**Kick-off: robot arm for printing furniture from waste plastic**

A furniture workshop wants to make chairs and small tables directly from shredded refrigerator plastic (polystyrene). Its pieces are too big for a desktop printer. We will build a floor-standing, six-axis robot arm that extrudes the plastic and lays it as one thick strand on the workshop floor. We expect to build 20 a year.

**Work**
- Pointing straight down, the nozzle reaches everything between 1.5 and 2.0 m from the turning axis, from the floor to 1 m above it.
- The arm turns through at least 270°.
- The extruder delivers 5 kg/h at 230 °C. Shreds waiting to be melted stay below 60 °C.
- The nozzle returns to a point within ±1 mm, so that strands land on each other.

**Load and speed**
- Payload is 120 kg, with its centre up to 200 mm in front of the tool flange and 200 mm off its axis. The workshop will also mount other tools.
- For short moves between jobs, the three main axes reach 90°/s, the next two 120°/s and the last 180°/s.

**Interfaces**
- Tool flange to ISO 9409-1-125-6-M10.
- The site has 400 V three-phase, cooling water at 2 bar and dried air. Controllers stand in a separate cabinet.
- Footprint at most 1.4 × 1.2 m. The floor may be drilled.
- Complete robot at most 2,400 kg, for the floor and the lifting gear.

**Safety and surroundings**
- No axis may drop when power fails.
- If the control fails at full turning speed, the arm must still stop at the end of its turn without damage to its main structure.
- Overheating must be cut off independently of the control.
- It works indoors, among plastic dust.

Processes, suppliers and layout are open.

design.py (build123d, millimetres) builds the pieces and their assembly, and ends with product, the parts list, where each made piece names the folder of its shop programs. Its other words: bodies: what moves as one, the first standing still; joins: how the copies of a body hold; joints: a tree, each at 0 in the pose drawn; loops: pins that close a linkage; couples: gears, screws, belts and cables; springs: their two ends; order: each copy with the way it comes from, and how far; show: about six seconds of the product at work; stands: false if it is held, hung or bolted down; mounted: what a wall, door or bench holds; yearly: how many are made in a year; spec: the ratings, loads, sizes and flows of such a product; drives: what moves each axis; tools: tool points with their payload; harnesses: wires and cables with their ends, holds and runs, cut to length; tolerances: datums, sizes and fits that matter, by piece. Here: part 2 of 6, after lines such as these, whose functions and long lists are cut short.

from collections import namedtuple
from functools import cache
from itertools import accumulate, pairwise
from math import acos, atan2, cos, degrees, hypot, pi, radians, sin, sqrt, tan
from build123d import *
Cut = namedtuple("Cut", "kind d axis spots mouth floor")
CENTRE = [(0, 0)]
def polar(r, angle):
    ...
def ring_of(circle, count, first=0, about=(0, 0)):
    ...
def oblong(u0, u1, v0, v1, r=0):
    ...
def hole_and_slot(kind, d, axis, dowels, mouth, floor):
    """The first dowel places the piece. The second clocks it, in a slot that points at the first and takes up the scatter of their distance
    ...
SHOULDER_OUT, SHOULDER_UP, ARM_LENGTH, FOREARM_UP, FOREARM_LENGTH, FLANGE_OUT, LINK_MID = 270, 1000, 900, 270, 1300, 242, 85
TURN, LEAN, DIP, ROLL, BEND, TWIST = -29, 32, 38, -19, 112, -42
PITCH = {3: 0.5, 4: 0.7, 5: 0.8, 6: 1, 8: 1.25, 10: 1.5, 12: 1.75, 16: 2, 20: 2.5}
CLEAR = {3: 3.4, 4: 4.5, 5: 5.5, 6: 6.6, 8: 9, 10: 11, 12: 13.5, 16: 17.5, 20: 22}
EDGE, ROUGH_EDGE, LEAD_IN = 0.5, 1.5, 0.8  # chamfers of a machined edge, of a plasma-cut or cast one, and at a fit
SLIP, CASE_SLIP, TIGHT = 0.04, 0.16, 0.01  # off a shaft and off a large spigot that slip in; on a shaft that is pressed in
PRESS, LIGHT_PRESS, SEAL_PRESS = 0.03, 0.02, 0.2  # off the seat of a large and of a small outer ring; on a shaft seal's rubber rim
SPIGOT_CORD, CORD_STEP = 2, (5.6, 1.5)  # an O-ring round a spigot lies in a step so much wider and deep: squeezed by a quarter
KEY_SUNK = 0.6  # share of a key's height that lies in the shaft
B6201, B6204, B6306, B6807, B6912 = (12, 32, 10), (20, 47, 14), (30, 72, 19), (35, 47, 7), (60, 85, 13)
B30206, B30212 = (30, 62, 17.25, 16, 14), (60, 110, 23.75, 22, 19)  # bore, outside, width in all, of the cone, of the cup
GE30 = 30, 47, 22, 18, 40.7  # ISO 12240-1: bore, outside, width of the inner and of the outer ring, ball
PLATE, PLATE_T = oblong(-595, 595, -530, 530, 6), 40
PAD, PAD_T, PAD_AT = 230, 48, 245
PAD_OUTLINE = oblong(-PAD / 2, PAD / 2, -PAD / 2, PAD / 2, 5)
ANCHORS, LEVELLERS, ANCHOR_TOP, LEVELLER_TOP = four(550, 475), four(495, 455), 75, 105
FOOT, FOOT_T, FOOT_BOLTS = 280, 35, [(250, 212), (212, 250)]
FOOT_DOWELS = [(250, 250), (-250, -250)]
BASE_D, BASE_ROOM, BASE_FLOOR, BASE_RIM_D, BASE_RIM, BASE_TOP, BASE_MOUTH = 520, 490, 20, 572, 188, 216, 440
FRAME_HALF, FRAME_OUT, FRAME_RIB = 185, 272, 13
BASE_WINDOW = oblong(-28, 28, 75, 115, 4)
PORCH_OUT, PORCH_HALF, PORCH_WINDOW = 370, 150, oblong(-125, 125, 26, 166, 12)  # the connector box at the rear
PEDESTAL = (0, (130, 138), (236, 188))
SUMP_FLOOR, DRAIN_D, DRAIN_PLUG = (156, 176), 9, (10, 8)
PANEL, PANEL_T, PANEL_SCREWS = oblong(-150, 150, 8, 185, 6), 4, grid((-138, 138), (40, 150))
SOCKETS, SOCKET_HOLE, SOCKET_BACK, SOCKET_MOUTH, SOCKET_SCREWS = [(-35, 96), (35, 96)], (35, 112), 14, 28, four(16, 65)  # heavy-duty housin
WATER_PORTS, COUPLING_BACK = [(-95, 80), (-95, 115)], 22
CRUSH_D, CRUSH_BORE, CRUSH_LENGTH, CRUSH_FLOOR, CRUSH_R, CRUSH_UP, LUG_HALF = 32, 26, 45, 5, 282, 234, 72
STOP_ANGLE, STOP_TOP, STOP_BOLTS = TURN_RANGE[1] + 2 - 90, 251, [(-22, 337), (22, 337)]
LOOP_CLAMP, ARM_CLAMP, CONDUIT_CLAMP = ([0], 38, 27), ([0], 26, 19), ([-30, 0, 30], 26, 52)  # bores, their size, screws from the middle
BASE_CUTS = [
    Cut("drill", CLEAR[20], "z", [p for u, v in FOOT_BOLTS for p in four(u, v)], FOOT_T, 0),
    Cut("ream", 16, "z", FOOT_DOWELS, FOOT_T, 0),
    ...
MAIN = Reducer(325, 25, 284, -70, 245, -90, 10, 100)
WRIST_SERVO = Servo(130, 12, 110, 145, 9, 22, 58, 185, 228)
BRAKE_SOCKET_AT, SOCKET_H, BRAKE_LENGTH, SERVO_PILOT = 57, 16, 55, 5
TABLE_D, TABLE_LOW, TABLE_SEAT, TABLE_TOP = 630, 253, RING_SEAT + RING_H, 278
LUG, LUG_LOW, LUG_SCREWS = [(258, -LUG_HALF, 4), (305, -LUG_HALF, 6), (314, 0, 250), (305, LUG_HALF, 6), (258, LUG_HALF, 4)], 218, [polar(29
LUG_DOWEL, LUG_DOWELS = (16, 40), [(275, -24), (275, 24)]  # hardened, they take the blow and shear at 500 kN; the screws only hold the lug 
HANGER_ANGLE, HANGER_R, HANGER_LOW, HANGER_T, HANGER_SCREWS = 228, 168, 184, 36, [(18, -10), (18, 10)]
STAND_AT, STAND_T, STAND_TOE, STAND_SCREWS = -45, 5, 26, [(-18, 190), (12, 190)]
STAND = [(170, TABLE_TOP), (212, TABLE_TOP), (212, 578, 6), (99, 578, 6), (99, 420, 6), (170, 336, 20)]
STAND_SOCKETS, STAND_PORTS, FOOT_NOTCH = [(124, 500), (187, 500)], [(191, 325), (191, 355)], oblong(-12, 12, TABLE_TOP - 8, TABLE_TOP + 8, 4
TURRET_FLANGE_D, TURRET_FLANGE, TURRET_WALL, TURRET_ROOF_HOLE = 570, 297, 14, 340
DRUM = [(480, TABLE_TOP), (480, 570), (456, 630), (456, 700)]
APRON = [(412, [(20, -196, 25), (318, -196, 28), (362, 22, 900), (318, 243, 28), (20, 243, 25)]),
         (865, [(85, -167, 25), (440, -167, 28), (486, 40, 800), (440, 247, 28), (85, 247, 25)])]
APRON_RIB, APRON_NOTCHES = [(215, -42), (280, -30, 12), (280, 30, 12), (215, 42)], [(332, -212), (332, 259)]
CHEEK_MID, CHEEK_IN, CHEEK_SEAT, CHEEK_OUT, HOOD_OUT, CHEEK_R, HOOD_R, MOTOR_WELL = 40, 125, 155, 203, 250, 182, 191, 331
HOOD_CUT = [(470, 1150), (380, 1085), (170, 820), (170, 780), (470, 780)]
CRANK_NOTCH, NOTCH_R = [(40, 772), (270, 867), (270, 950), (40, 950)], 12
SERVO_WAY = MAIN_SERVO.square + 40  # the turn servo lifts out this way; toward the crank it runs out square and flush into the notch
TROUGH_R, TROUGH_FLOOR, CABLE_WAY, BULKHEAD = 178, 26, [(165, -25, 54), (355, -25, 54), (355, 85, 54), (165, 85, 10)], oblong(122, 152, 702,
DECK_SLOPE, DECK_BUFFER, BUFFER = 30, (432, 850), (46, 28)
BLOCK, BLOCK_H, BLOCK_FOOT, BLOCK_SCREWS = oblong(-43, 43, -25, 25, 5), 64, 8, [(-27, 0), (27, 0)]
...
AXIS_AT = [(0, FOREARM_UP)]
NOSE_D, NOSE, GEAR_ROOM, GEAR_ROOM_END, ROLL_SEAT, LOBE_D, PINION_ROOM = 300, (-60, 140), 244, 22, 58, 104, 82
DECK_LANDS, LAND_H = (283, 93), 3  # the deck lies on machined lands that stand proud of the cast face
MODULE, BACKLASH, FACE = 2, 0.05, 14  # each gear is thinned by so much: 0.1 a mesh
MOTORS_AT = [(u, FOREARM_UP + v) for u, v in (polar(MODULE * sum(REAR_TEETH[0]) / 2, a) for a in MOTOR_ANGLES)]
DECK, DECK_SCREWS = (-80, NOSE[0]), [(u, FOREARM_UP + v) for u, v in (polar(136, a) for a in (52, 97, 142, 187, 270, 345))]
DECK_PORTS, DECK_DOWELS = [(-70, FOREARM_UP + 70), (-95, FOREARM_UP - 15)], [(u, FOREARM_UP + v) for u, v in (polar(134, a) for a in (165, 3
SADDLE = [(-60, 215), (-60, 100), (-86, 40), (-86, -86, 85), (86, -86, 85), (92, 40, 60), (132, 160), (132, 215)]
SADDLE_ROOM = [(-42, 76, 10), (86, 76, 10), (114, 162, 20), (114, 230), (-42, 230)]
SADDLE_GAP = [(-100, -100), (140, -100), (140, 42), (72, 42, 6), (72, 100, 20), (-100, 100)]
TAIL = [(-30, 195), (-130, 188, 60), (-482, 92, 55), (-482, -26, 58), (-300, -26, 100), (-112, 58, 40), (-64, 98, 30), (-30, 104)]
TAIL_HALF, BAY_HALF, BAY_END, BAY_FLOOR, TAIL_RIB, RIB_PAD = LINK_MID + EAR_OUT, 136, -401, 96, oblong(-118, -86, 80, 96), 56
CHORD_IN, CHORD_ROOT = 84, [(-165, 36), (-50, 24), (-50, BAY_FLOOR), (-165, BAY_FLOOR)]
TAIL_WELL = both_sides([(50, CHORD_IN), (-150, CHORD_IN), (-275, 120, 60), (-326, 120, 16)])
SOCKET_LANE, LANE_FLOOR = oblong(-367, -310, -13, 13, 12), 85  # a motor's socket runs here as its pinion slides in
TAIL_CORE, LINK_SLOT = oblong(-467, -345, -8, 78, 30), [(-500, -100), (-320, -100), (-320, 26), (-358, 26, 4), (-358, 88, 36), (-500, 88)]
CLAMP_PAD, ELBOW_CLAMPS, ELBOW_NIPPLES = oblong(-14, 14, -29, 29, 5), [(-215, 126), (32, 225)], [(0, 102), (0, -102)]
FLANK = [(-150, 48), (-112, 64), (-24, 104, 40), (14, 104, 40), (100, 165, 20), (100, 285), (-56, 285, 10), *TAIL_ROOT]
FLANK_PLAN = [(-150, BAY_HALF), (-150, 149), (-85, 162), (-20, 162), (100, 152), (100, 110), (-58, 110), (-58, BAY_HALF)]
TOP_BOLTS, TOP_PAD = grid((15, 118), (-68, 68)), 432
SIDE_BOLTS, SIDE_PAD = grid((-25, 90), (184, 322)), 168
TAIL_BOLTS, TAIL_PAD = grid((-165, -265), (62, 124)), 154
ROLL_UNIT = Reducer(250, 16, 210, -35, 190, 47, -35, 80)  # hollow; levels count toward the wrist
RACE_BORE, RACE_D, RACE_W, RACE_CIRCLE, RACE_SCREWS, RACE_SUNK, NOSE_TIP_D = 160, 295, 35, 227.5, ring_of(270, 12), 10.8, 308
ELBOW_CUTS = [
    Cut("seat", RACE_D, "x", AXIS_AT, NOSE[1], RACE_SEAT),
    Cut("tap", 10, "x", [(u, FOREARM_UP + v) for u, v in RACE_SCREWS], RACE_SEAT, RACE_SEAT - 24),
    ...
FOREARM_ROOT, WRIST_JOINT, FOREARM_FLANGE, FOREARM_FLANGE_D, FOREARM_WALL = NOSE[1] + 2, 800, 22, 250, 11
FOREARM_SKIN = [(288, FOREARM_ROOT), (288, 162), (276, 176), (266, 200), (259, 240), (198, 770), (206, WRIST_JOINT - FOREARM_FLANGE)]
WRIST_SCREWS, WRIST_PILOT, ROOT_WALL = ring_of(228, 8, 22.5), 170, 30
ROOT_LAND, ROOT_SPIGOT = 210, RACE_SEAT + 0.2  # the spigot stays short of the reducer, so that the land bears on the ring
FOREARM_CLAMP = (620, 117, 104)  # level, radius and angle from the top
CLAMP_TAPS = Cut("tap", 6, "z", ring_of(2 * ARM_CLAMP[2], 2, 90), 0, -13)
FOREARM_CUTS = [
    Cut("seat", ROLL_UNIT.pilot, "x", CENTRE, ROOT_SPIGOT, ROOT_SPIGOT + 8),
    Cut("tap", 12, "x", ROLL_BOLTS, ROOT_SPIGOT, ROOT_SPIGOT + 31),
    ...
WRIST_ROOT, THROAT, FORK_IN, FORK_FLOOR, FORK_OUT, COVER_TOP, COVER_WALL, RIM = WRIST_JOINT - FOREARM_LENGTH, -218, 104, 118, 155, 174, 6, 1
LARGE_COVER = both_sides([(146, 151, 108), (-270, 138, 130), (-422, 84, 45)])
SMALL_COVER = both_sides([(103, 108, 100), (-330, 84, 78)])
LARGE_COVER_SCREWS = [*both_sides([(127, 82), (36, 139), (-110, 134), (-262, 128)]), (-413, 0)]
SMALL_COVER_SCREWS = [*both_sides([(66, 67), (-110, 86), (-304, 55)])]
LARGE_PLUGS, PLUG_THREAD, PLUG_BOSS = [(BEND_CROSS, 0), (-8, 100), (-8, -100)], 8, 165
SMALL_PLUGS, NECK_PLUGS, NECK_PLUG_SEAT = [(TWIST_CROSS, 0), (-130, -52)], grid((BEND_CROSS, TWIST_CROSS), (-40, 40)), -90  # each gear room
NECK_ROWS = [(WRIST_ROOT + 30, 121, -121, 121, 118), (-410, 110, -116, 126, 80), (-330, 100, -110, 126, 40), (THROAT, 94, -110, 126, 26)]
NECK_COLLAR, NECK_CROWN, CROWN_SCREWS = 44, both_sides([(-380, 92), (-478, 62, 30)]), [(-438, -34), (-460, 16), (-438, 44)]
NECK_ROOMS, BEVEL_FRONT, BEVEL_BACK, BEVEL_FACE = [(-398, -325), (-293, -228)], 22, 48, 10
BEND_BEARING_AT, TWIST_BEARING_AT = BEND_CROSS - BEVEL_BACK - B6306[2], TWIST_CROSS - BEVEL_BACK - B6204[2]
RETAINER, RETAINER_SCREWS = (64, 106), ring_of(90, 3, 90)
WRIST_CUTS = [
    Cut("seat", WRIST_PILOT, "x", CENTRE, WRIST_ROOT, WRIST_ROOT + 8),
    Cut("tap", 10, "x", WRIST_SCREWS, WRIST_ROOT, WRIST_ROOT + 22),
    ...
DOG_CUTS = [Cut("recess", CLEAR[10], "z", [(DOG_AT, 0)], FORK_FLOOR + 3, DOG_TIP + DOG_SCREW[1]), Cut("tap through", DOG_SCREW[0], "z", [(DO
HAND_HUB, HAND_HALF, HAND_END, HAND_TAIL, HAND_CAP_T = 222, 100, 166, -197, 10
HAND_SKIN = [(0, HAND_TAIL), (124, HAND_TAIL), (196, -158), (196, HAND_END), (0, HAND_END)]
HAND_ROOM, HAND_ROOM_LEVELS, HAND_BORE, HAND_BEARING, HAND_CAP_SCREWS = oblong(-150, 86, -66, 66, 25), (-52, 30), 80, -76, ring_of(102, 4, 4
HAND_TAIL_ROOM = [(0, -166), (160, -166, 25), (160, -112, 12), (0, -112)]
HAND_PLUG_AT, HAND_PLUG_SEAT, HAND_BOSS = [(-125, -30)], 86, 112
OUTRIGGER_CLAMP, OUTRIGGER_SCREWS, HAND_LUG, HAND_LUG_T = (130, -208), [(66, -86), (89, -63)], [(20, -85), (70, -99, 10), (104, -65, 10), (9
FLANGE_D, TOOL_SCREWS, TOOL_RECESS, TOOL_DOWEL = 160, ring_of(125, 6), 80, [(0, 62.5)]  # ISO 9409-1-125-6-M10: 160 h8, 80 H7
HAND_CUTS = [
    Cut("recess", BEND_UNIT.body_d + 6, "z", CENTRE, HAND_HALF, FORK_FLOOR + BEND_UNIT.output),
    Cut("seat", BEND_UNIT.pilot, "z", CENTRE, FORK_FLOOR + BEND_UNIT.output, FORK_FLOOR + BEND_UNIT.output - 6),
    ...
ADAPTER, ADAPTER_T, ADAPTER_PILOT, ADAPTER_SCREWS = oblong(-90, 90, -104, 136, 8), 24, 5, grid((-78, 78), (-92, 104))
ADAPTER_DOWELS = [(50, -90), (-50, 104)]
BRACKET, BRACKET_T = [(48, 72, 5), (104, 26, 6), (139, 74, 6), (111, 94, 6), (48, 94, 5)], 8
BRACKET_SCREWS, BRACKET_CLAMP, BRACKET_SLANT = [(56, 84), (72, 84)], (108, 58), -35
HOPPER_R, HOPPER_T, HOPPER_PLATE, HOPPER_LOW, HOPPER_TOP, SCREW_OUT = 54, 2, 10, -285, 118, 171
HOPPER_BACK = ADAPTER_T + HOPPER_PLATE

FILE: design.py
# At rest, a hose is coupled to the nipple to dry the charge: a dip tube leads the air to the floor beside the throat, and it rises through the granules to the filler
AIR_AT, AIR_O_RING, DIP_TUBE, DIP_BEND, DIP_LEG, DIP_END = [(0, 96)], 17, (10, 6), 20, 70, 116  # the tube ends short of the barrel's screws
DIP_LOW = HOPPER_LOW + HOPPER_PLATE + DIP_TUBE[0] / 2
DIP_PATH = [(ADAPTER_T + 2, AIR_AT[0][1]), (DIP_LEG, AIR_AT[0][1]), (DIP_LEG, DIP_LOW), (DIP_END, DIP_LOW)]
FILLER_AT, FILLER = [(64, 14)], (40, 36, 30)
BARREL_D, BARREL_BORE, BARREL_END, BARREL_FLANGE, THROAT_D, BARREL_SCREWS = 72, 30, -666, (102, 20), 56, ring_of(87, 6)
THRUST_PILOT, SPOT_FACE = 70, (104, 1)  # barrel and thrust housing sit in seats that are faced and bored in line after the hopper is welded
# The short sleeve is a water jacket: 1 l/min takes the 220 W that pass the barrel's neck, and keeps throat and hopper under 60 C
JACKET, JACKET_PLAY, JACKET_LOCK = (-368, -312), 0.1, -351.5
# Its bore is stepped: the ports lie in the wider part and pass the lower O-ring without touching it, and a cone leads each ring in
UPPER_LAND, JACKET_CONE, JACKET_MOUTH, JACKET_O_RINGS, JACKET_GROOVES, GROOVE_W = 75, 4, 77.5, [(67, 3), (70, 3)], (-345, -320), 4
WATER_WAY, BARREL_NECK = (52, -340, -325), (42, -379, -356)
HEATER_D, HEATER_LEAD, HEATER_LUG, HEATERS = 103, 70, 16, [(-511, -381), (-657, -527)]
# Each zone has a limit probe, screwed into the barrel through its heater's slit; either trips the cut-out at 280 C
PROBE, PROBE_UP = (-8, (6, 0), (8, 44), (5, 54)), 95
PROBES_AT = [(0, low + PROBE_UP) for low, _ in HEATERS]
NOZZLE_HOLDER = (-724, (55, BARREL_END), (33, BARREL_END + 4), (36, BARREL_END + 18))  # its shoulder seals; nine turns of thread bear 100 bar at 13 MPa
NOZZLE, NOZZLE_BORE, NOZZLE_WAY, NOZZLE_FLATS, HOLDER_FLATS = [(14, -764), (26, -752), (26, -741), (38, -741), (38, -724), (17, -724), (17, -720), (20, -720), (20, -700)], 6, 12, (32, -741, -724), (50, -724, -696)
SCREW_D, SCREW_TIP, SCREW_TOP, SHANK, LEAD, LAND, FLANK_ANGLE = 29.7, -640, -182, (20, 32), 30, 3, 10
FLIGHT, TAPER, METERING_ROOT, FEED_ROOT = (-621, -233), (-565, -415), 25, 18
WORM_OFFSET, WORM_UP, WORM_HALF, WORM_FLANGE, WORM_RATIO = 50, 198, 46, 80, 30
WORM_FACE, WORM_SPIGOT, WORM_SCREWS = 42.5, (70, 2.5), ring_of(85, 4, 45)  # output face of a size 050 worm gearbox: spigot 70 h8, four blind M8 on 85
# The thrust housing is a lantern: one flange is screwed to the lid, the other to the gearbox, and the bearing lies in its pilot
THRUST_TOP, THRUST_SEAT, THRUST_WAIST, THRUST_FLANGE, THRUST_SCREWS, END_PLAY = WORM_UP - WORM_FACE, 115, 56, 7, ring_of(85, 4), 0.3
FEED_MOTOR_D, FEED_MOTOR_LENGTH, COWL_D, COWL_LENGTH, GRILLE_PITCH, GRILLE_HOLE, GRILLE_R = 156, 237, 166, 72, 11.5, 7.5, 62
TERMINAL_BOX, TERMINAL_TOP, GLAND_AT, GLAND_OUT = oblong(-40, 40, 45, 130, 6), 114, (87, 185), 68
JUNCTION, JUNCTION_D, JUNCTION_UP, BOX_LUG = oblong(125, 231, -66, 66, 6), 50, 6, 6
BOX_SOCKETS = {"power": (23, (185, 30)), "probe": (12, (153, 34))}
JUNCTION_PAD, JUNCTION_PAD_T, JUNCTION_SCREWS = oblong(126, 166, -90, 90, 6), 10, [(137, -78), (152, 78)]
PAD_WING, HOPPER_EARTH_AT = oblong(98, 140, 20, 52, 6), [(111, 36)]

CHAIR_LEVELS, CHAIR_WALL = [(0, -205), (125, -205), (215, -245), (290, -282), (400, -222), (480, -216)], 14

# ---- Frames
BASE = Pos(0, 0, PLATE_T + PAD_T)
TURRET = BASE * Rot(0, 0, TURN - 90)
SHOULDER = TURRET * Pos(SHOULDER_OUT, 0, SHOULDER_UP)
ARM, CRANK = SHOULDER * Rot(0, LEAN, 0), SHOULDER * Rot(0, DIP, 0)
ELBOW = ARM * Pos(0, 0, ARM_LENGTH) * Rot(0, DIP - LEAN, 0)
LINK = CRANK * Pos(LINK_PIVOT[0], LINK_MID, LINK_PIVOT[1]) * Rot(0, LEAN - DIP, 0)
FOREARM = ELBOW * Pos(0, 0, FOREARM_UP) * Rot(ROLL, 0, 0)
WRIST = FOREARM * Pos(FOREARM_LENGTH, 0, 0)
HAND = WRIST * Rot(0, 0, BEND)
TOOL = HAND * Pos(FLANGE_OUT, 0, 0) * Rot(TWIST, 0, 0)
SCREW = TOOL * Pos(SCREW_OUT, 0, 0)
BALANCERS = [SHOULDER * Pos(0, s * BALANCER_SIDE, PIVOT_UP) * Rot(0, degrees(atan2(*BALANCER_RUN)), 0) for s in (1, -1)]


# ---- Features
ADD, CUT, KEEP = Mode.ADD, Mode.SUBTRACT, Mode.INTERSECT
PLANES = {"x": Plane.YZ, "y": Plane.XZ, "z": Plane.XY}


def point(axis, u, v, level):
    return Vector({"x": (level, u, v), "y": (u, level, v), "z": (u, v, level)}[axis])


def across(axis, level):
    return PLANES[axis].offset(-level if axis == "y" else level)


def facing(axis, way=1, level=0, spot=(0, 0)):
    """The place at that spot and level whose z points along the axis, or against it."""
    return Plane(point(axis, *spot, level), point(axis, 1, 0, 0), point(axis, 0, 0, way)).location


def inset(corners, by):
    """The same outline, drawn in all round."""
    turn = 1 if sum(a[0] * b[1] - a[1] * b[0] for a, b in zip(corners, corners[1:] + corners[:1])) > 0 else -1
    out = []
    for a, b, c in zip(corners[-1:] + corners[:-1], corners, corners[1:] + corners[:1]):
        n, m = (Vector(p[1] - q[1], q[0] - p[0]).normalized() * turn for p, q in ((a, b), (b, c)))
        shift = (n + m) * (by / (1 + n.dot(m)))
        out.append((b[0] + shift.X, b[1] + shift.Y, max(b[2] - by, 3) if b[2:] and b[2] else 0))
    return out


def outline(corners):
    with BuildSketch() as sketch:
        Polygon(*(c[:2] for c in corners), align=None)
        for c in corners:
            if c[2:] and c[2]:
                fillet(sketch.vertices().sort_by_distance((*c[:2], 0))[0], c[2])
    return sketch.sketch


def circles(d, spots=CENTRE):
    with BuildSketch() as sketch:
        with Locations(*spots):
            Circle(d / 2)
    return sketch.sketch


def slot(d, ends):
    with BuildSketch() as sketch:
        SlotCenterPoint((Vector(ends[0]) + Vector(ends[1])) / 2, ends[0], d)
    return sketch.sketch


def flats(size, count):
    with BuildSketch() as sketch:
        RegularPolygon(size / 2, count, major_radius=False, rotation=180 / count)
    return sketch.sketch


def prism(sketch, a, b, axis="z", mode=ADD, edge=0):
    """A sketch or an outline, extruded from one level to another; edge rounds both ends."""
    sketch = outline(sketch) if isinstance(sketch, list) else sketch
    with BuildPart() as feature:
        extrude(across(axis, min(a, b)) * sketch, abs(b - a), dir=point(axis, 0, 0, 1))
        if edge:
            fillet(feature.faces().filter_by(Axis((0, 0, 0), point(axis, 0, 0, 1))).edges(), edge)
    add(feature.part, mode=mode)


def boss(d, a, b, axis="z", spots=CENTRE, edge=0):
    prism(circles(d, spots), a, b, axis, edge=edge)


def hole(d, a, b, axis="z", spots=CENTRE):
    prism(circles(d, spots), a, b, axis, CUT)


def revolved(profile, axis="z", spots=CENTRE, mode=ADD):
    """A closed profile of (diameter, level[, radius]), revolved about each spot."""
    with BuildPart() as feature:
        revolve(Plane.XZ * outline([(p[0] / 2, *p[1:]) for p in profile]), Axis.Z)
    add([facing(axis, spot=s) * feature.part for s in spots], mode=mode)


def stepped(steps):
    levels = [steps[0], *(level for _, level in steps[1:])]
    return [(d, level) for (d, _), a, b in zip(steps[1:], levels, levels[1:]) for level in (a, b)]


def turned_profile(outside, inside=0, edge=EDGE):
    """A closed profile from its outside and its bore (a diameter, steps or points); each square outer corner is chamfered."""
    outside = outside if isinstance(outside, list) else stepped(outside)
    inside = inside if isinstance(inside, list) else stepped(inside if isinstance(inside, tuple) else (outside[0][1], (inside, outside[-1][1])))
    corners, profile = [Vector(d / 2, z) for d, z in outside + inside[::-1]], []
    for a, b, c in zip(corners[-1:] + corners[:-1], corners, corners[1:] + corners[:1]):
        come, go = (b - a).normalized(), (c - b).normalized()
        broken = edge and b.X > 0 and come.cross(go).Z > 0.99 and min((b - a).length, (c - b).length) > 2 * edge
        profile += [b - come * edge, b + go * edge] if broken else [b]
    return [(2 * p.X, p.Y) for p in profile]


def turned(outside, inside=0, edge=EDGE):
    revolved(turned_profile(outside, inside, edge))


def lofted(sections, axis="z", mode=ADD, ruled=True):
    add(Solid.make_loft([(across(axis, level) * outline(corners)).wire() for level, corners in sections], ruled), mode=mode)


def eased(rows, first, last, count):
    """Rows at even levels, on curves through the given ones that never overshoot them."""
    rates = [[(v - u) / (b[0] - a[0]) for u, v in zip(a, b)] for a, b in zip(rows, rows[1:])]
    slopes = [rates[0], *([2 * p * q / (p + q) if p * q > 0 else 0 for p, q in zip(a, b)] for a, b in zip(rates, rates[1:])), rates[-1]]
    for level in (first + (last - first) * i / (count - 1) for i in range(count)):
        k = max(i for i, row in enumerate(rows[:-1]) if row[0] <= level)
        h = rows[k + 1][0] - rows[k][0]
        t = (level - rows[k][0]) / h
        yield [(1 + 2 * t) * (1 - t) ** 2 * a + t * (1 - t) ** 2 * h * p + t * t * (3 - 2 * t) * b + t * t * (t - 1) * h * q for a, b, p, q in zip(rows[k], rows[k + 1], slopes[k], slopes[k + 1])]


def tap_drill(d):
    return round(d - PITCH[d] + 0.01, 1)


def machined(cuts, mode=CUT):
    """Seats, counterbores and slots get a lead-in; a blind thread is drilled three pitches deeper than it is tapped."""
    for kind, d, axis, spots, mouth, floor in cuts:
        down = 1 if floor > mouth else -1
        if kind == "slot":
            prism(slot(d, spots), mouth, floor, axis, mode)
            rim = (across(axis, mouth) * slot(d + 2 * LEAD_IN, spots)).face()
            extrude(rim if rim.normal_at().dot(point(axis, 0, 0, down)) > 0 else -rim, 2 * LEAD_IN, taper=45, mode=mode)
            continue
        wall = [(d + 2 * LEAD_IN, mouth), (d, mouth + down * LEAD_IN), (d, floor)] if kind in ("seat", "counterbore") else [(d, mouth), (d, floor)]
        end = [(0, floor)]
        if kind == "blind":
            end = [(0, floor + down * d / 2 * tan(radians(20)))]
        if kind == "tap":
            core, deep = tap_drill(d), floor + down * 3 * PITCH[d]
            end = [(core, floor), (core, deep), (0, deep + down * core / 2 * tan(radians(20)))]
        revolved([(0, mouth), *wall, *end], axis, spots, mode)


def machined_at(cut, places):
    """The same feature on slanted faces."""
    with BuildPart() as tool:
        machined([cut], ADD)
    add([place * tool.part for place in places], mode=CUT)


def outlines_at(shape, axis, level):
    """The outlines of the flat faces at that level."""
    return [face.outer_wire() for face in shape.faces().filter_by(PLANES[axis]) if abs(face.center().dot(point(axis, 0, 0, 1)) - level) < 0.01]


def break_edges(part, axis, levels, size=EDGE):
    chamfer([edge for level in levels for rim in outlines_at(part, axis, level) for edge in rim.edges()], size)


def key_shape(key, level=0):
    with BuildSketch() as sketch:
        with Locations((0, level)):
            SlotOverall(key[2], key[0], rotation=90)
    return sketch.sketch


def key_floor(key, d):
    return d / 2 - round(KEY_SUNK * key[1] * 2) / 2


def key_seat(key, d, level):
    prism(key_shape(key, level), key_floor(key, d), d / 2 + 2, "x", CUT)


def keyway_top(key, d):
    return key_floor(key, d) + key[1] + 0.3


def keyway(key, d, a, b):
    prism(oblong(0, keyway_top(key, d), -key[0] / 2, key[0] / 2), a, b, mode=CUT)


def half_tooth(teeth, r):
    """Half the angle that a 20 degree involute tooth takes at radius r."""
    involute = lambda a: tan(a) - a
    base = MODULE * teeth / 2 * cos(radians(20))
    return degrees((pi / 2 - BACKLASH / MODULE) / teeth + involute(radians(20)) - involute(acos(min(base / r, 1))))


def tooth_gaps(teeth, a, b):
    pitch = MODULE * teeth / 2
    radii = (pitch - 1.25 * MODULE, pitch - 0.7 * MODULE, pitch + 0.1 * MODULE, pitch + 1.1 * MODULE)
    left, right = ([polar(r, 180 / teeth + s * (180 / teeth - half_tooth(teeth, r))) for r in radii] for s in (1, -1))
    with BuildSketch() as gap:
        with BuildLine():
            Polyline(left[1], left[0], right[0], right[1])
            ThreePointArc(*right[1:])
            Line(right[3], left[3])
            ThreePointArc(*left[1:])
        make_face()
    with BuildPart() as cutter:
        prism(gap.sketch, a, b)
    with PolarLocations(0, teeth):
        add(cutter.part, mode=CUT)


# ---- Castings
def base_casting():
    with BuildPart() as part:
        prism(oblong(-FOOT, FOOT, -FOOT, FOOT, 18), 0, FOOT_T)
        revolved([(0, 0), (BASE_D, 0), (BASE_D, BASE_RIM, 6), (BASE_RIM_D, BASE_RIM, 4), (BASE_RIM_D, BASE_TOP - 8), (BASE_RIM_D - 16, BASE_TOP), (0, BASE_TOP)])
        frame = outline(oblong(-FRAME_HALF, FRAME_HALF, FOOT_T - FRAME_RIB - 2, BASE_RIM + 3, 4)).cut(outline(oblong(FRAME_RIB - FRAME_HALF, FRAME_HALF - FRAME_RIB, FOOT_T - 2, BASE_RIM + 3 - FRAME_RIB, 6)))
        prism(frame, -FRAME_OUT, FRAME_OUT, "x")
        prism(frame, -FRAME_OUT, 0, "y")
        prism(oblong(-PORCH_HALF, PORCH_HALF, 0, BASE_TOP, 6), 0, PORCH_OUT, "y")
        stem, head = PEDESTAL[1:]
        revolved([(stem[0], BASE_FLOOR, 15), (BASE_ROOM, BASE_FLOOR, 10), (BASE_ROOM, BASE_RIM, 6), (BASE_MOUTH, BASE_RIM), (BASE_MOUTH, BASE_TOP), (0, BASE_TOP), (0, head[1]),
                  head, (head[0], stem[1], 4), (stem[0], stem[1] - 25, 15)], mode=CUT)
        hole(MAIN.pilot - 10, 0, SUMP_FLOOR[0])
        prism(PORCH_WINDOW, BASE_MOUTH / 2 - 40, PORCH_OUT, "y", CUT)
        prism(BASE_WINDOW, -BASE_MOUTH / 2, -FOOT, "y", CUT)
    return part.part


def make_base():
    with BuildPart() as part:
        add(base_casting())
        machined(BASE_CUTS)
    return part.part


DECK_PAD = Pos(DECK_BUFFER[0], CHEEK_MID - 15, DECK_BUFFER[1]) * Rot(0, DECK_SLOPE, 0)
BACK_PAD = Pos(SHOULDER_OUT, 0, SHOULDER_UP) * Rot(0, BACK_SLOPE, 0) * Pos(*BACK_BUFFER, -BLOCK_H)
ROOF_PAD = Pos(ROOF_BUFFER[0], 0, ROOF_BUFFER[1]) * Rot(0, 0, 90)
BUFFER_TAP = Cut("tap", 10, "z", CENTRE, 0, -15)


def turret_casting():
    with BuildPart() as apron:
        lofted(APRON)
        fillet(apron.faces().sort_by(Axis.Z)[0].edges(), 12)
        split(bisect_by=Plane(DECK_PAD), keep=Keep.BOTTOM)
        fillet(apron.faces().filter_by(Plane(DECK_PAD)).edges() + apron.faces().sort_by(Axis.Z)[-1].edges(), 5)
        prism(circles(84, APRON_NOTCHES), APRON[0][0] - 20, APRON[0][0] + 68, mode=CUT, edge=8)
    with BuildPart() as hood:
        for s in (1, -1):
            boss(2 * HOOD_R, CHEEK_MID + s * (CHEEK_IN + 2), CHEEK_MID + s * HOOD_OUT, "y", SHOULDER_AT, edge=6)
        prism(HOOD_CUT, -PIVOT_OUT, PIVOT_OUT, "y", CUT)
    with BuildPart() as room:
        lofted([(level + s * TURRET_WALL, inset(corners, TURRET_WALL + 2)) for (level, corners), s in zip(APRON, (1, -1.5))])
        split(bisect_by=Plane(DECK_PAD).offset(-2 * TURRET_WALL), keep=Keep.BOTTOM)
        hole(2 * (TROUGH_R + TROUGH_FLOOR), -PIVOT_OUT, PIVOT_OUT, "y", SHOULDER_AT)
        prism(BULKHEAD, -PIVOT_OUT, PIVOT_OUT, "y", CUT)
        fillet(room.edges(Select.NEW), 5)
        revolved([(0, TABLE_TOP), *((d - 2 * TURRET_WALL, z) for d, z in DRUM[:-1]), (DRUM[-1][0] - 2 * TURRET_WALL, DRUM[-1][1] - TURRET_WALL, 6), (0, DRUM[-1][1] - TURRET_WALL)])
        hole(84 + 2 * TURRET_WALL, APRON[0][0], APRON[0][0] + 68 + TURRET_WALL, spots=APRON_NOTCHES)
        prism(oblong(*BRIDGE, *BRIDGE_LEVELS, 4), -PIVOT_OUT, PIVOT_OUT, "y", CUT)
    with BuildPart() as pillar:
        prism(BACK_PILLAR, *BACK_PILLAR_SIDES, "y")
    (u, v), back, front = ENTRY_AT, SHOULDER_OUT - CHEEK_R, SHOULDER_OUT + CHEEK_R
    with BuildPart() as part:
        revolved([(0, TABLE_TOP), (TURRET_FLANGE_D, TABLE_TOP), (TURRET_FLANGE_D, TURRET_FLANGE, 3), (DRUM[0][0], TURRET_FLANGE, 8), *DRUM[1:-1], (*DRUM[-1], 12), (0, DRUM[-1][1])])
        add(apron.part)
        fillet(part.edges(Select.NEW), 5)
        prism(APRON_RIB, TURRET_FLANGE - 5, APRON[0][0] + 5)
        for s in (1, -1):
            cheek = [(back + 10, 780), (front - 55, 780), (front, 900, 150), (front, SHOULDER_UP + CHEEK_R, CHEEK_R - 1), (back, SHOULDER_UP + CHEEK_R, CHEEK_R - 1), (back, 870)]
            prism(cheek, CHEEK_MID + s * CHEEK_IN, CHEEK_MID + s * CHEEK_OUT, "y", edge=7)
            x, z = PIVOT_AT[0]
            prism([(x - 39, z - 70), (x + 39, z - 70), (x + PIVOT_R, z + PIVOT_R, 16), (x - PIVOT_R, z + PIVOT_R, 16)], s * PIVOT_IN, CHEEK_MID + s * HOOD_OUT, "y")
            boss(2 * PIVOT_R - 6, s * PIVOT_IN, s * PIVOT_OUT, "y", PIVOT_AT)
            prism(Pos(u, v) * outline(inset(ENTRY_PLATE, -4)), CHEEK_MID, CHEEK_MID + s * ENTRY_PAD, "y")
        add(hood.part)
        prism(Pos(0, HATCH_UP) * outline(inset(HATCH, -3)), HATCH_PAD, 0, "x")
        add(room.part, mode=CUT)
        hole(2 * TROUGH_R, CHEEK_MID - CHEEK_IN, CHEEK_MID + CHEEK_IN, "y", SHOULDER_AT)
        add(BACK_PAD * pillar.part)
        prism(ROOF_BEAM, HATCH_UP + HATCH[2][1], ROOF_BUFFER[1])
        prism(CABLE_WAY, 790, 900, mode=CUT)
        fillet(part.edges(Select.NEW), 4)
        prism(CRANK_NOTCH, *CRANK_ROOM, "y", CUT, NOTCH_R)
        hole(TURRET_ROOF_HOLE, DRUM[-1][1] - 2 * TURRET_WALL, DRUM[-1][1])
        hole(SERVO_WAY, DRUM[-1][1], APRON[-1][0])
        prism(oblong(0, SERVO_WAY / 2, 0, CRANK_ROOM[1]), DRUM[-1][1], APRON[-1][0], mode=CUT)
        hole(BRIDGE_HOLE, *BRIDGE_LEVELS, spots=BRIDGE_AT)
        for s in (1, -1):
            prism(Pos(u, v) * outline(ENTRY_WINDOW), CHEEK_MID + s * CHEEK_IN, CHEEK_MID + s * ENTRY_PAD, "y", CUT)
        prism(FOOT_NOTCH, -TURRET_FLANGE_D / 2, 0, "x", CUT)
        prism(Pos(0, HATCH_UP) * outline(HATCH_WINDOW), HATCH_PAD, 0, "x", CUT)
    return part.part


def make_turret():
    with BuildPart() as part:
        add(turret_casting())
        machined([*TURRET_FOOT_CUTS, TURRET_SPOT_FACES, *TURRET_CUTS])
        machined_at(BUFFER_TAP, [DECK_PAD])
        machined_at(BLOCK_TAPS, [BACK_PAD, ROOF_PAD])
    return part.part


def arm_sections(first, last, count, wall=0):
    return [(z, oblong(wall - half, half - wall, left + 1.1 * wall, right - wall, r - wall / 2)) for z, half, left, right, r in eased(ARM_ROWS, first, last, count)]

def lower_arm_casting():
    top = ARM_LENGTH + PRONG_R
    with BuildPart() as room:
        lofted(arm_sections(*ARM_ROOM, 12, ARM_WALL), ruled=False)
        prism(HAUNCH, -PRONG_OUT, PRONG_OUT, "y", CUT)
    with BuildPart() as part:
        lofted(arm_sections(0, ARM_ROWS[-1][0], 34), ruled=False)
        prism([(-200, -1), (200, -1), (200, 700), (PRONG_R, 820), (PRONG_R, top, PRONG_R - 1), (-PRONG_R, top, PRONG_R - 1), (-PRONG_R, 820), (-200, 700)], -300, 300, "y", KEEP)
        prism(oblong(-PRONG_IN, PRONG_IN, CROTCH, top + 100, 48), -200, 200, "x", CUT)
        fillet(part.edges(Select.NEW), 8)
        boss(2 * HUB_R, *HUB_SIDES, "y", edge=8)
        for s in (1, -1):
            boss(ELBOW_PIN[3][0] + 4, s * (PRONG_IN + 20), s * PRONG_OUT, "y", ELBOW_AT)
        prism(STOP_PAD, *STOP_PAD_SIDES, "y", edge=5)
        lofted([(x, [(LINK_MID + v, LINK_STOP_UP + u, r) for u, v, r in inset(BLOCK, -wider)]) for x, wider in ((LINK_STOP, 0), (-90, 3))], "x")
        add(room.part, mode=CUT)
        hole(HUB_POCKET, HUB_SIDES[0], WEB[0] - 3, "y")
        hole(HUB_POCKET, WEB[1], HUB_SIDES[1], "y")
        prism(HUB_OPENING, WEB[1], PRONG_OUT, "y", CUT)
        prism(CRANK_WAY, *CRANK_ROOM, "y", CUT, NOTCH_R)
        prism(oblong(-70, 70, WEB[1], 130, 12), 100, ARM_ROOM[0] + 10, mode=CUT)  # cable way
        prism(CROTCH_SLOT, ARM_ROOM[1] - 1, CROTCH + 1, mode=CUT)
        (x, _, z), (deep, high, half) = ARM_CLAMP_AT, CLAMP_LUG
        prism(oblong(x, x + deep, z - half, z + half, 2), WEB[1], high, "y")
    return part.part


def make_lower_arm():
    with BuildPart() as part:
        add(lower_arm_casting())
        break_edges(part, "y", (-PRONG_OUT, PRONG_OUT), ROUGH_EDGE)
        machined(ARM_CUTS)
    return part.part


def crank_casting():
    with BuildPart() as part:
        boss(CRANK_HUB, *CRANK_SIDES, "y")
        prism(CRANK_ARM, CRANK_SIDES[0] + 1, CRANK_SIDES[1] - 3, "y", edge=5)
        prism(INNER_EAR, LINK_MID - EAR_OUT, LINK_MID + EAR_IN, "y")
        prism(OUTER_EAR, LINK_MID + EAR_IN, LINK_MID + EAR_OUT, "y")
        prism(oblong(-700, CRANK_SLOT, LINK_MID - EAR_IN, LINK_MID + EAR_IN, 10), -200, 300, mode=CUT)
    return part.part


def make_crank():
    with BuildPart() as part:
        add(crank_casting())
        machined(CRANK_CUTS)
    return part.part


def weight_casting(sections, cores):
    with BuildPart() as part:
        lofted(sections, "y")
        for d, spot, depth in cores:
            revolved([(0, 0), (d, 0), (d - 6, depth, 10), (0, depth)], "y", [spot], CUT)
    return part.part


def outer_weight_casting():
    return weight_casting([(level, inset([[a + share * (b - a) for a, b in zip(*pair)] for pair in zip(WEIGHT_TALL, WEIGHT_LOW)], draft)) for level, share, draft in WEIGHT_ROWS], OUTER_CORES)


def inner_weight_casting():
    return weight_casting([(level, inset(WEIGHT_INNER, draft)) for level, _, draft in (WEIGHT_ROWS[0], *WEIGHT_ROWS[-2:])], INNER_CORES).mirror(Plane.XZ)


PIN_RECESS = Cut("recess", LINK_PIN[-1][0] + 4, "y", [LINK_PIVOT], 0, 18)
OUTER_HOLES, INNER_HOLES = Cut("drill", CLEAR[20], "y", OUTER_BOLTS, WEIGHT_W, 0), Cut("drill", CLEAR[20], "y", INNER_BOLTS, -WEIGHT_W, 0)


def make_outer_weight():
    with BuildPart() as part:
        add(outer_weight_casting())
        machined([OUTER_HOLES, PIN_RECESS])
    return part.part


def make_inner_weight():
    with BuildPart() as part:
        add(inner_weight_casting())
        machined([INNER_HOLES])
    return part.part


def link_casting():
    """Parted at its middle plane, with draft to both sides."""
    deep, wide = (size / 2 for size in LINK_BAR)
    with BuildPart() as part:
        revolved([(0, -LINK_HALF), (LINK_EYE - 2, -LINK_HALF), (LINK_EYE, 0), (LINK_EYE - 2, LINK_HALF), (0, LINK_HALF)], "y", CENTRE + ELBOW_AT)
        prism([(deep, 0), (deep - 2, wide, 6), (2 - deep, wide, 6), (-deep, 0), (2 - deep, -wide, 6), (deep - 2, -wide, 6)], 0, ARM_LENGTH)
    return part.part


def make_rear_link():
    with BuildPart() as part:
        add(link_casting())
        machined(LINK_CUTS)
    return part.part


def elbow_casting():
    with BuildPart() as tail:
        prism(TAIL, -TAIL_HALF, TAIL_HALF, "y", edge=5)
        for (x, low), (_, high) in zip(TAIL_BOLTS[::2], TAIL_BOLTS[1::2]):
            prism(oblong(x - 13, x + 13, low - 13, high + 13, 12), -TAIL_PAD, TAIL_PAD, "y", edge=2)
        prism(oblong(BAY_END, 50, -BAY_HALF, BAY_HALF, 12), BAY_FLOOR, 300, mode=CUT)
        prism(CHORD_ROOT, 2 - LUG_OUT, LUG_OUT - 2, "y")
        prism(TAIL_WELL, -100, 300, mode=CUT)
        for y, _ in MOTORS_AT[1:]:
            prism(Pos(0, y) * outline(SOCKET_LANE), LANE_FLOOR, 300, mode=CUT)
        prism(LINK_SLOT, LINK_MID - EAR_IN, LINK_MID + EAR_IN, "y", CUT)
        prism(TAIL_CORE, -TAIL_HALF, LINK_MID - EAR_OUT, "y", CUT)
    with BuildPart() as relief:
        prism(oblong(1 - BAY_HALF, BAY_HALF - 1, BAY_FLOOR + 3, FOREARM_UP), NOSE[0] - LAND_H, NOSE[0] + LAND_H, "x")
        for d, spots in ((NOSE_D, AXIS_AT), (LOBE_D, MOTORS_AT)):
            boss(d + 2, NOSE[0], NOSE[0] + LAND_H, "x", spots)
        for d, spots in zip(DECK_LANDS, (AXIS_AT, MOTORS_AT)):
            hole(d, NOSE[0], NOSE[0] + LAND_H, "x", spots)
    with BuildPart() as flank:
        prism(FLANK, 0, SIDE_PAD, "y")
        prism(FLANK_PLAN, 0, TOP_PAD, mode=KEEP)
    with BuildPart() as part:
        prism(SADDLE, -LUG_OUT, LUG_OUT, "y", edge=8)
        prism(SADDLE_ROOM, 18 - LUG_OUT, LUG_OUT - 18, "y", CUT)
        revolved([(0, NOSE[0]), (NOSE_D, NOSE[0]), (NOSE_D, ROLL_SEAT - 18), (NOSE_TIP_D, ROLL_SEAT + 8), (NOSE_TIP_D, NOSE[1], 3), (0, NOSE[1])], "x", AXIS_AT)
        revolved([(0, NOSE[0]), (LOBE_D, NOSE[0]), (LOBE_D, 32, 18), (0, 32)], "x", MOTORS_AT)
        prism(oblong(NOSE[0], -32, 108, 192), -BAY_HALF - 4, BAY_HALF + 4, "y")
        add(tail.part)
        for x in sorted({x for x, _ in SIDE_BOLTS}):
            prism(oblong(x - 17, x + 17, SIDE_BOLTS[0][1] - 17, SIDE_BOLTS[1][1] + 17, 16), -SIDE_PAD, SIDE_PAD, "y", edge=4)
        revolved([(0, TOP_PAD - 48), (42, TOP_PAD - 48), (26, TOP_PAD, 2), (0, TOP_PAD)], spots=TOP_BOLTS)
        fillet(part.edges(Select.NEW), 4)
        add([flank.part, flank.part.mirror(Plane.XZ)])
        for spot in ELBOW_CLAMPS:
            prism(Pos(spot) * outline(CLAMP_PAD), -SIDE_PAD, -BAY_HALF - 4, "y")
        add(relief.part, mode=CUT)
        prism(SADDLE_GAP, -LUG_IN, LUG_IN, "y", CUT)
        prism(TAIL_RIB, -BAY_HALF - 2, BAY_HALF + 2, "y")
        prism(oblong(TAIL_RIB[0][0], TAIL_RIB[1][0], 2 - LUG_IN, LUG_IN - 2, 12), RIB_PAD, TAIL_RIB[0][1])
        hole(B30212[1] - 14, -LUG_OUT, LUG_OUT, "y")
        hole(GEAR_ROOM, NOSE[0], GEAR_ROOM_END, "x", AXIS_AT)
        hole(PINION_ROOM, NOSE[0], 16, "x", MOTORS_AT)
    return part.part


def make_elbow_housing():
    with BuildPart() as part:
        add(elbow_casting())
        machined(ELBOW_CUTS)
    return part.part


FOREARM_PAD = Rot(FOREARM_CLAMP[2], 0, 0) * Pos(FOREARM_CLAMP[0], 0, FOREARM_CLAMP[1])


def forearm_casting():
    with BuildPart() as pad:
        prism(CLAMP_PAD, -17, 0)
    room = [(FOREARM_SKIN[3][0] - 2 * FOREARM_WALL, FOREARM_ROOT + ROOT_WALL, 12), *((d - 2 * FOREARM_WALL, x) for d, x in FOREARM_SKIN[4:6]), (WRIST_PILOT - 12, WRIST_JOINT - 16), (WRIST_PILOT - 12, WRIST_JOINT)]
    with BuildPart() as part:
        revolved([(0, FOREARM_ROOT), *FOREARM_SKIN, (FOREARM_FLANGE_D, WRIST_JOINT - FOREARM_FLANGE, 2), (FOREARM_FLANGE_D, WRIST_JOINT), *room[::-1], (0, FOREARM_ROOT + ROOT_WALL)], "x")
        boss(ROOT_LAND, NOSE[1], FOREARM_ROOT, "x")
        boss(RACE_BORE - SLIP, ROOT_SPIGOT, NOSE[1], "x")
        hole(ROLL_UNIT.pilot - 6, ROOT_SPIGOT, FOREARM_ROOT + ROOT_WALL, "x")
        add(FOREARM_PAD * pad.part)
    return part.part


def make_forearm():
    with BuildPart() as part:
        add(forearm_casting())
        machined(FOREARM_CUTS)
        machined_at(CLAMP_TAPS, [FOREARM_PAD])
    return part.part


def wrist_casting():
    with BuildPart() as part:
        lofted([(x, oblong(-half, half, low, high, r)) for x, half, low, high, r in eased(NECK_ROWS, NECK_ROWS[0][0], THROAT, 9)], "x", ruled=False)
        revolved([(0, WRIST_ROOT), (FOREARM_FLANGE_D, WRIST_ROOT), (FOREARM_FLANGE_D, WRIST_ROOT + NECK_COLLAR, 5), (0, WRIST_ROOT + NECK_COLLAR)], "x")
        prism(NECK_CROWN, 40, FORK_OUT)
        for cover, s in ((LARGE_COVER, 1), (SMALL_COVER, -1)):
            with BuildPart() as cheek:
                prism(cover, s * FORK_IN, s * FORK_OUT)
                fillet(cheek.faces().sort_by(Axis.Z, reverse=s < 0)[0].edges(), 8)
            prism(inset(cover, RIM), s * (FORK_FLOOR + 3), s * FORK_OUT, mode=CUT)
        revolved([(0, WRIST_ROOT), (WRIST_PILOT - 12, WRIST_ROOT), (WRIST_PILOT - 12, WRIST_ROOT + 14), (194, WRIST_ROOT + 36, 10), (180, BEND_BEARING_AT - 3, 16), (0, BEND_BEARING_AT - 3)], "x", mode=CUT)
        for a, b in NECK_ROOMS:
            prism(oblong(-70, 70, -80, 80, 24), a, b, "x", CUT)
    return part.part


def make_wrist_fork():
    with BuildPart() as part:
        add(wrist_casting())
        machined(WRIST_CUTS + DOG_CUTS)
    return part.part


def cover_casting(corners, plugs):
    with BuildPart() as part:
        lofted([(FORK_OUT, corners), (FORK_OUT + 9, inset(corners, 1)), (COVER_TOP - 2, inset(corners, 14)), (COVER_TOP, inset(corners, 22))])
        lofted([(FORK_OUT, inset(corners, RIM)), (COVER_TOP - COVER_WALL, inset(corners, RIM + 3))], mode=CUT)
        revolved([(0, PLUG_BOSS), (24, PLUG_BOSS), (30, COVER_TOP - COVER_WALL), (0, COVER_TOP - COVER_WALL)], spots=plugs)
    return part.part


COVER_SEAT, PLUG_SEAT = FORK_OUT + 7, COVER_TOP - 1.6


def cover_cuts(screws, plugs):
    return [Cut("recess", 12, "z", screws, COVER_TOP, COVER_SEAT), Cut("drill", CLEAR[6], "z", screws, FORK_OUT, COVER_TOP),
            Cut("recess", 24, "z", plugs, COVER_TOP, PLUG_SEAT), Cut("fine tap through", 10, "z", plugs, PLUG_SEAT, PLUG_BOSS)]


def make_large_cover():
    with BuildPart() as part:
        add(cover_casting(LARGE_COVER, LARGE_PLUGS))
        machined(cover_cuts(LARGE_COVER_SCREWS, LARGE_PLUGS))
    return part.part


def make_small_cover():
    with BuildPart() as part:
        add(cover_casting(SMALL_COVER, SMALL_PLUGS))
        machined(cover_cuts(SMALL_COVER_SCREWS, SMALL_PLUGS))
    return part.part


def hand_casting():
    with BuildPart() as part:
        revolved(HAND_SKIN, "x")
        boss(HAND_HUB, -HAND_HALF, HAND_HALF, edge=5)
        boss(34, -HAND_BOSS, 0, "y", HAND_PLUG_AT, edge=4)
        prism(HAND_LUG, HAND_END - HAND_LUG_T, HAND_END, "x")
        prism(HAND_ROOM, *HAND_ROOM_LEVELS, mode=CUT)
        revolved(HAND_TAIL_ROOM, "x", mode=CUT)
        hole(HAND_BORE, HAND_TAIL, HAND_ROOM[1][0], "x")
        hole(B6912[1] - 8, -HAND_HALF, HAND_ROOM_LEVELS[0])
    return part.part


def make_wrist_body():
    with BuildPart() as part:
        add(hand_casting())
        machined(HAND_CUTS)
    return part.part


# ---- Plates and blocks
def plate(corners, thickness, cuts=(), windows=()):
    with BuildPart() as part:
        prism(corners, 0, thickness)
        for window in windows:
            prism(window, 0, thickness, mode=CUT)
        machined(cuts)
    return part.part


FLOOR_CUTS = [Cut("drill", CLEAR[20], "z", ANCHORS, PLATE_T, 0), Cut("tap through", 16, "z", LEVELLERS, PLATE_T, 0)]
PAD_CUTS = [Cut("tap through", 20, "z", [(u - PAD_AT, v - PAD_AT) for u, v in FOOT_BOLTS], PAD_T, 0), Cut("ream", 16, "z", [(u - PAD_AT, v - PAD_AT) for u, v in FOOT_DOWELS[:1]], PAD_T, 0)]
PANEL_CUTS = [Cut("tap through", 4, "z", [(x + u, y + v) for x, y in SOCKETS for u, v in SOCKET_SCREWS], PANEL_T, 0), Cut("fine tap through", 10, "z", WATER_PORTS, PANEL_T, 0)]
STAND_CUTS = [Cut("tap through", 4, "x", [(y + u, z + v) for y, z in STAND_SOCKETS for u, v in SOCKET_SCREWS], STAND_AT, STAND_AT + STAND_T),
              Cut("fine tap through", 10, "x", STAND_PORTS, STAND_AT, STAND_AT + STAND_T)]
ENTRY_CUTS = [Cut("tap through", 4, "z", ENTRY_BLOCK_SCREWS, SHEET_T, 0), Cut("fine tap through", 10, "z", ENTRY_PORT, SHEET_T, 0)]
HATCH_CUTS = [Cut("tap through", 4, "z", BATTERY_SCREWS, SHEET_T, 0), Cut("tap through", 3, "z", BOARD_SCREWS, SHEET_T, 0)]
LUG_CUTS = [Cut("tap through", 12, "z", LUG_SCREWS, TABLE_LOW, LUG_LOW), Cut("seat", LUG_DOWEL[0] + SLIP / 2, "z", LUG_DOWELS, TABLE_LOW, LUG_LOW)]  # F7 on the bought dowels
HANGER_CUTS = [Cut("tap", 6, "z", HANGER_SCREWS, TABLE_SEAT, TABLE_SEAT - 23), Cut("tap", 6, "z", ring_of(2 * LOOP_CLAMP[2], 2), HANGER_LOW, HANGER_LOW + 16)]
STOP_CUTS, CRUSH_TAP = [Cut("drill", CLEAR[20], "z", STOP_BOLTS, STOP_TOP, BASE_TOP)], Cut("tap", 8, "z", CENTRE, 0, -14)
CRUSH_SEATS = [Rot(0, 0, 90 + s * (STOP_ANGLE - 90)) * facing("y", -s, s * (LUG_HALF + CRUSH_LENGTH), (CRUSH_R, CRUSH_UP)) for s in (1, -1)]
EYE_CUTS = [Cut("seat", GE30[1] - LIGHT_PRESS, "y", CENTRE, EYE_T / 2, -GE30[3] / 2), Cut("recess", EYE_BORE, "y", CENTRE, -GE30[3] / 2, -EYE_T / 2 - 0.5),
            Cut("tap", 20, "z", CENTRE, EYE_SHANK, EYE_SHANK - STUD - 4), Cut("tap through", LOCK_SCREW[0], "y", [(0, EYE_LOCK_AT)], EYE_T / 2, 8)]
DECK_CUTS = [
    Cut("recess", WRIST_SERVO.spigot + CORD_STEP[0], "x", MOTORS_AT, DECK[0], DECK[0] + CORD_STEP[1]),
    Cut("seat", WRIST_SERVO.spigot, "x", MOTORS_AT, DECK[0] + CORD_STEP[1], DECK[0] + SERVO_PILOT + 1),
    Cut("recess", PINION_ROOM - 4, "x", MOTORS_AT, DECK[0] + SERVO_PILOT + 1, DECK[1]),
    Cut("counterbore", 14.5, "x", DECK_SCREWS, DECK[0], DECK[0] + 9),
    Cut("drill", CLEAR[8], "x", DECK_SCREWS, *DECK),
    Cut("tap through", 8, "x", [p for motor in MOTORS_AT for p in ring_of(WRIST_SERVO.circle, 4, 45, motor)], *DECK),
    Cut("tap through", 6, "x", DECK_PORTS, *DECK),
    *hole_and_slot("seat", 10, "x", DECK_DOWELS, DECK[1], DECK[1] - 10),
    Cut("seat", B6201[1], "x", AXIS_AT, DECK[1], DECK[1] - 1 - B6201[2]),  # the bearing has 2 to float in
    Cut("recess", 18, "x", AXIS_AT, DECK[1] - 1 - B6201[2], DECK[0] + 3),
]
ADAPTER_SEAT = ADAPTER_T - 11
ADAPTER_CUTS = [
    Cut("drill", CLEAR[10], "x", TOOL_SCREWS, ADAPTER_SEAT, 0),
    Cut("tap", 6, "x", BRACKET_SCREWS, 0, 14),
    Cut("tap through", 8, "x", ADAPTER_SCREWS, ADAPTER_T, 0),
    Cut("seat", 8, "x", ADAPTER_DOWELS, ADAPTER_T, ADAPTER_T - 12),
    Cut("recess", AIR_O_RING + 2 * SPIGOT_CORD, "x", AIR_AT, ADAPTER_T, ADAPTER_T - CORD_STEP[1]),
    Cut("recess", 12, "x", AIR_AT, ADAPTER_T - CORD_STEP[1], 6),
    hole_and_slot("seat", 10, "x", CENTRE + TOOL_DOWEL, 0, 10)[1],  # the pilot centres the adapter, and the dowel only clocks it
    Cut("tap", 10, "z", [(ADAPTER_T / 2, 0)], ADAPTER[2][1], ADAPTER[2][1] - 13),
    Cut("drill", 6, "z", [(ADAPTER_T / 2, 0)], ADAPTER[2][1], AIR_AT[0][1]),
]
HOPPER_PLAN = [(HOPPER_BACK, -HOPPER_R), (SCREW_OUT + HOPPER_R, -HOPPER_R, HOPPER_R - 0.5), (SCREW_OUT + HOPPER_R, HOPPER_R, HOPPER_R - 0.5), (HOPPER_BACK, HOPPER_R)]
BACK_OUTLINE = oblong(ADAPTER[0][0], ADAPTER[1][0], HOPPER_LOW, HOPPER_TOP, 5)
BACK_CUTS = [Cut("drill", CLEAR[8], "z", ADAPTER_SCREWS, 0, HOPPER_PLATE), *hole_and_slot("ream", 8, "z", ADAPTER_DOWELS, 0, HOPPER_PLATE), Cut("drill", DIP_TUBE[0] + 0.2, "z", AIR_AT, 0, HOPPER_PLATE)]
SCREW_AT, LID_SEAT = [(SCREW_OUT, 0)], HOPPER_PLATE - SPOT_FACE[1]
BOTTOM_CUTS = [Cut("tap through", 6, "z", [(SCREW_OUT + u, v) for u, v in BARREL_SCREWS], HOPPER_PLATE, 0),
               Cut("recess", SPOT_FACE[0], "z", SCREW_AT, 0, SPOT_FACE[1]), Cut("seat", THROAT_D, "z", SCREW_AT, SPOT_FACE[1], HOPPER_PLATE)]
LID_CUTS = [Cut("tap through", 8, "z", [(SCREW_OUT + u, v) for u, v in THRUST_SCREWS], HOPPER_PLATE, 0),
            Cut("recess", SPOT_FACE[0], "z", SCREW_AT, HOPPER_PLATE, LID_SEAT), Cut("seat", THRUST_PILOT, "z", SCREW_AT, LID_SEAT, 0)]
BOX_PAD_CUTS = [Cut("tap through", 6, "z", JUNCTION_SCREWS + HOPPER_EARTH_AT, JUNCTION_PAD_T, 0)]

BRACKET_CUTS = [Cut("tap through", 6, "z", ring_of(2 * ARM_CLAMP[2], 2, 90 + BRACKET_SLANT, BRACKET_CLAMP), BRACKET_T, 0), Cut("drill", CLEAR[6], "z", BRACKET_SCREWS, BRACKET_T, 0)]
OUTRIGGER_CUTS = [Cut("tap through", 6, "z", ring_of(2 * ARM_CLAMP[2], 2, 90, OUTRIGGER_CLAMP), BRACKET_T, 0), Cut("drill", CLEAR[6], "z", OUTRIGGER_SCREWS, BRACKET_T, 0)]


def make_floor_plate():
    with BuildPart() as part:
        prism(PLATE, 0, PLATE_T)
        break_edges(part, "z", [PLATE_T], ROUGH_EDGE)
        machined(FLOOR_CUTS)
    return part.part


def make_foot_pad():
    with BuildPart() as part:
        prism(PAD_OUTLINE, 0, PAD_T)
        break_edges(part, "z", [PAD_T], ROUGH_EDGE)
        machined(PAD_CUTS)
    return part.part


def socket_windows(spots):
    return [Pos(spot) * outline(oblong(-SOCKET_HOLE[0] / 2, SOCKET_HOLE[0] / 2, -SOCKET_HOLE[1] / 2, SOCKET_HOLE[1] / 2, 3)) for spot in spots]


def make_connector_panel():
    return plate(PANEL, PANEL_T, PANEL_CUTS, [*socket_windows(SOCKETS), circles(CLEAR[6], PANEL_SCREWS)])


def make_socket_stand():
    face, sole, top = STAND_AT + STAND_T, TABLE_TOP + STAND_T, STAND[2][1]
    with BuildPart() as part:
        prism([(STAND_TOE, TABLE_TOP), (STAND_TOE, sole), (face, sole, STAND_T), (face, top), (STAND_AT, top), (STAND_AT, TABLE_TOP, 2 * STAND_T)], 0, STAND[1][0], "y")
        prism(STAND, STAND_AT, STAND_TOE, "x", KEEP)
        for window in socket_windows(STAND_SOCKETS):
            prism(window, STAND_AT, face, "x", CUT)
        hole(CLEAR[8], TABLE_TOP, sole, spots=STAND_SCREWS)
        machined(STAND_CUTS)
    return part.part


def make_entry_plate():
    return plate(ENTRY_PLATE, SHEET_T, ENTRY_CUTS, [circles(CLEAR[8], ENTRY_SCREWS), circles(24, ENTRY_HOLE)])


def make_hatch():
    return plate(HATCH, SHEET_T, HATCH_CUTS, [circles(CLEAR[6], HATCH_SCREWS), circles(14, BATTERY_LEAD)])


def make_bearing_retainer():
    return plate(circles(RETAINER[1]), SHEET_T, windows=[circles(RETAINER[0]), circles(CLEAR[6], RETAINER_SCREWS)])
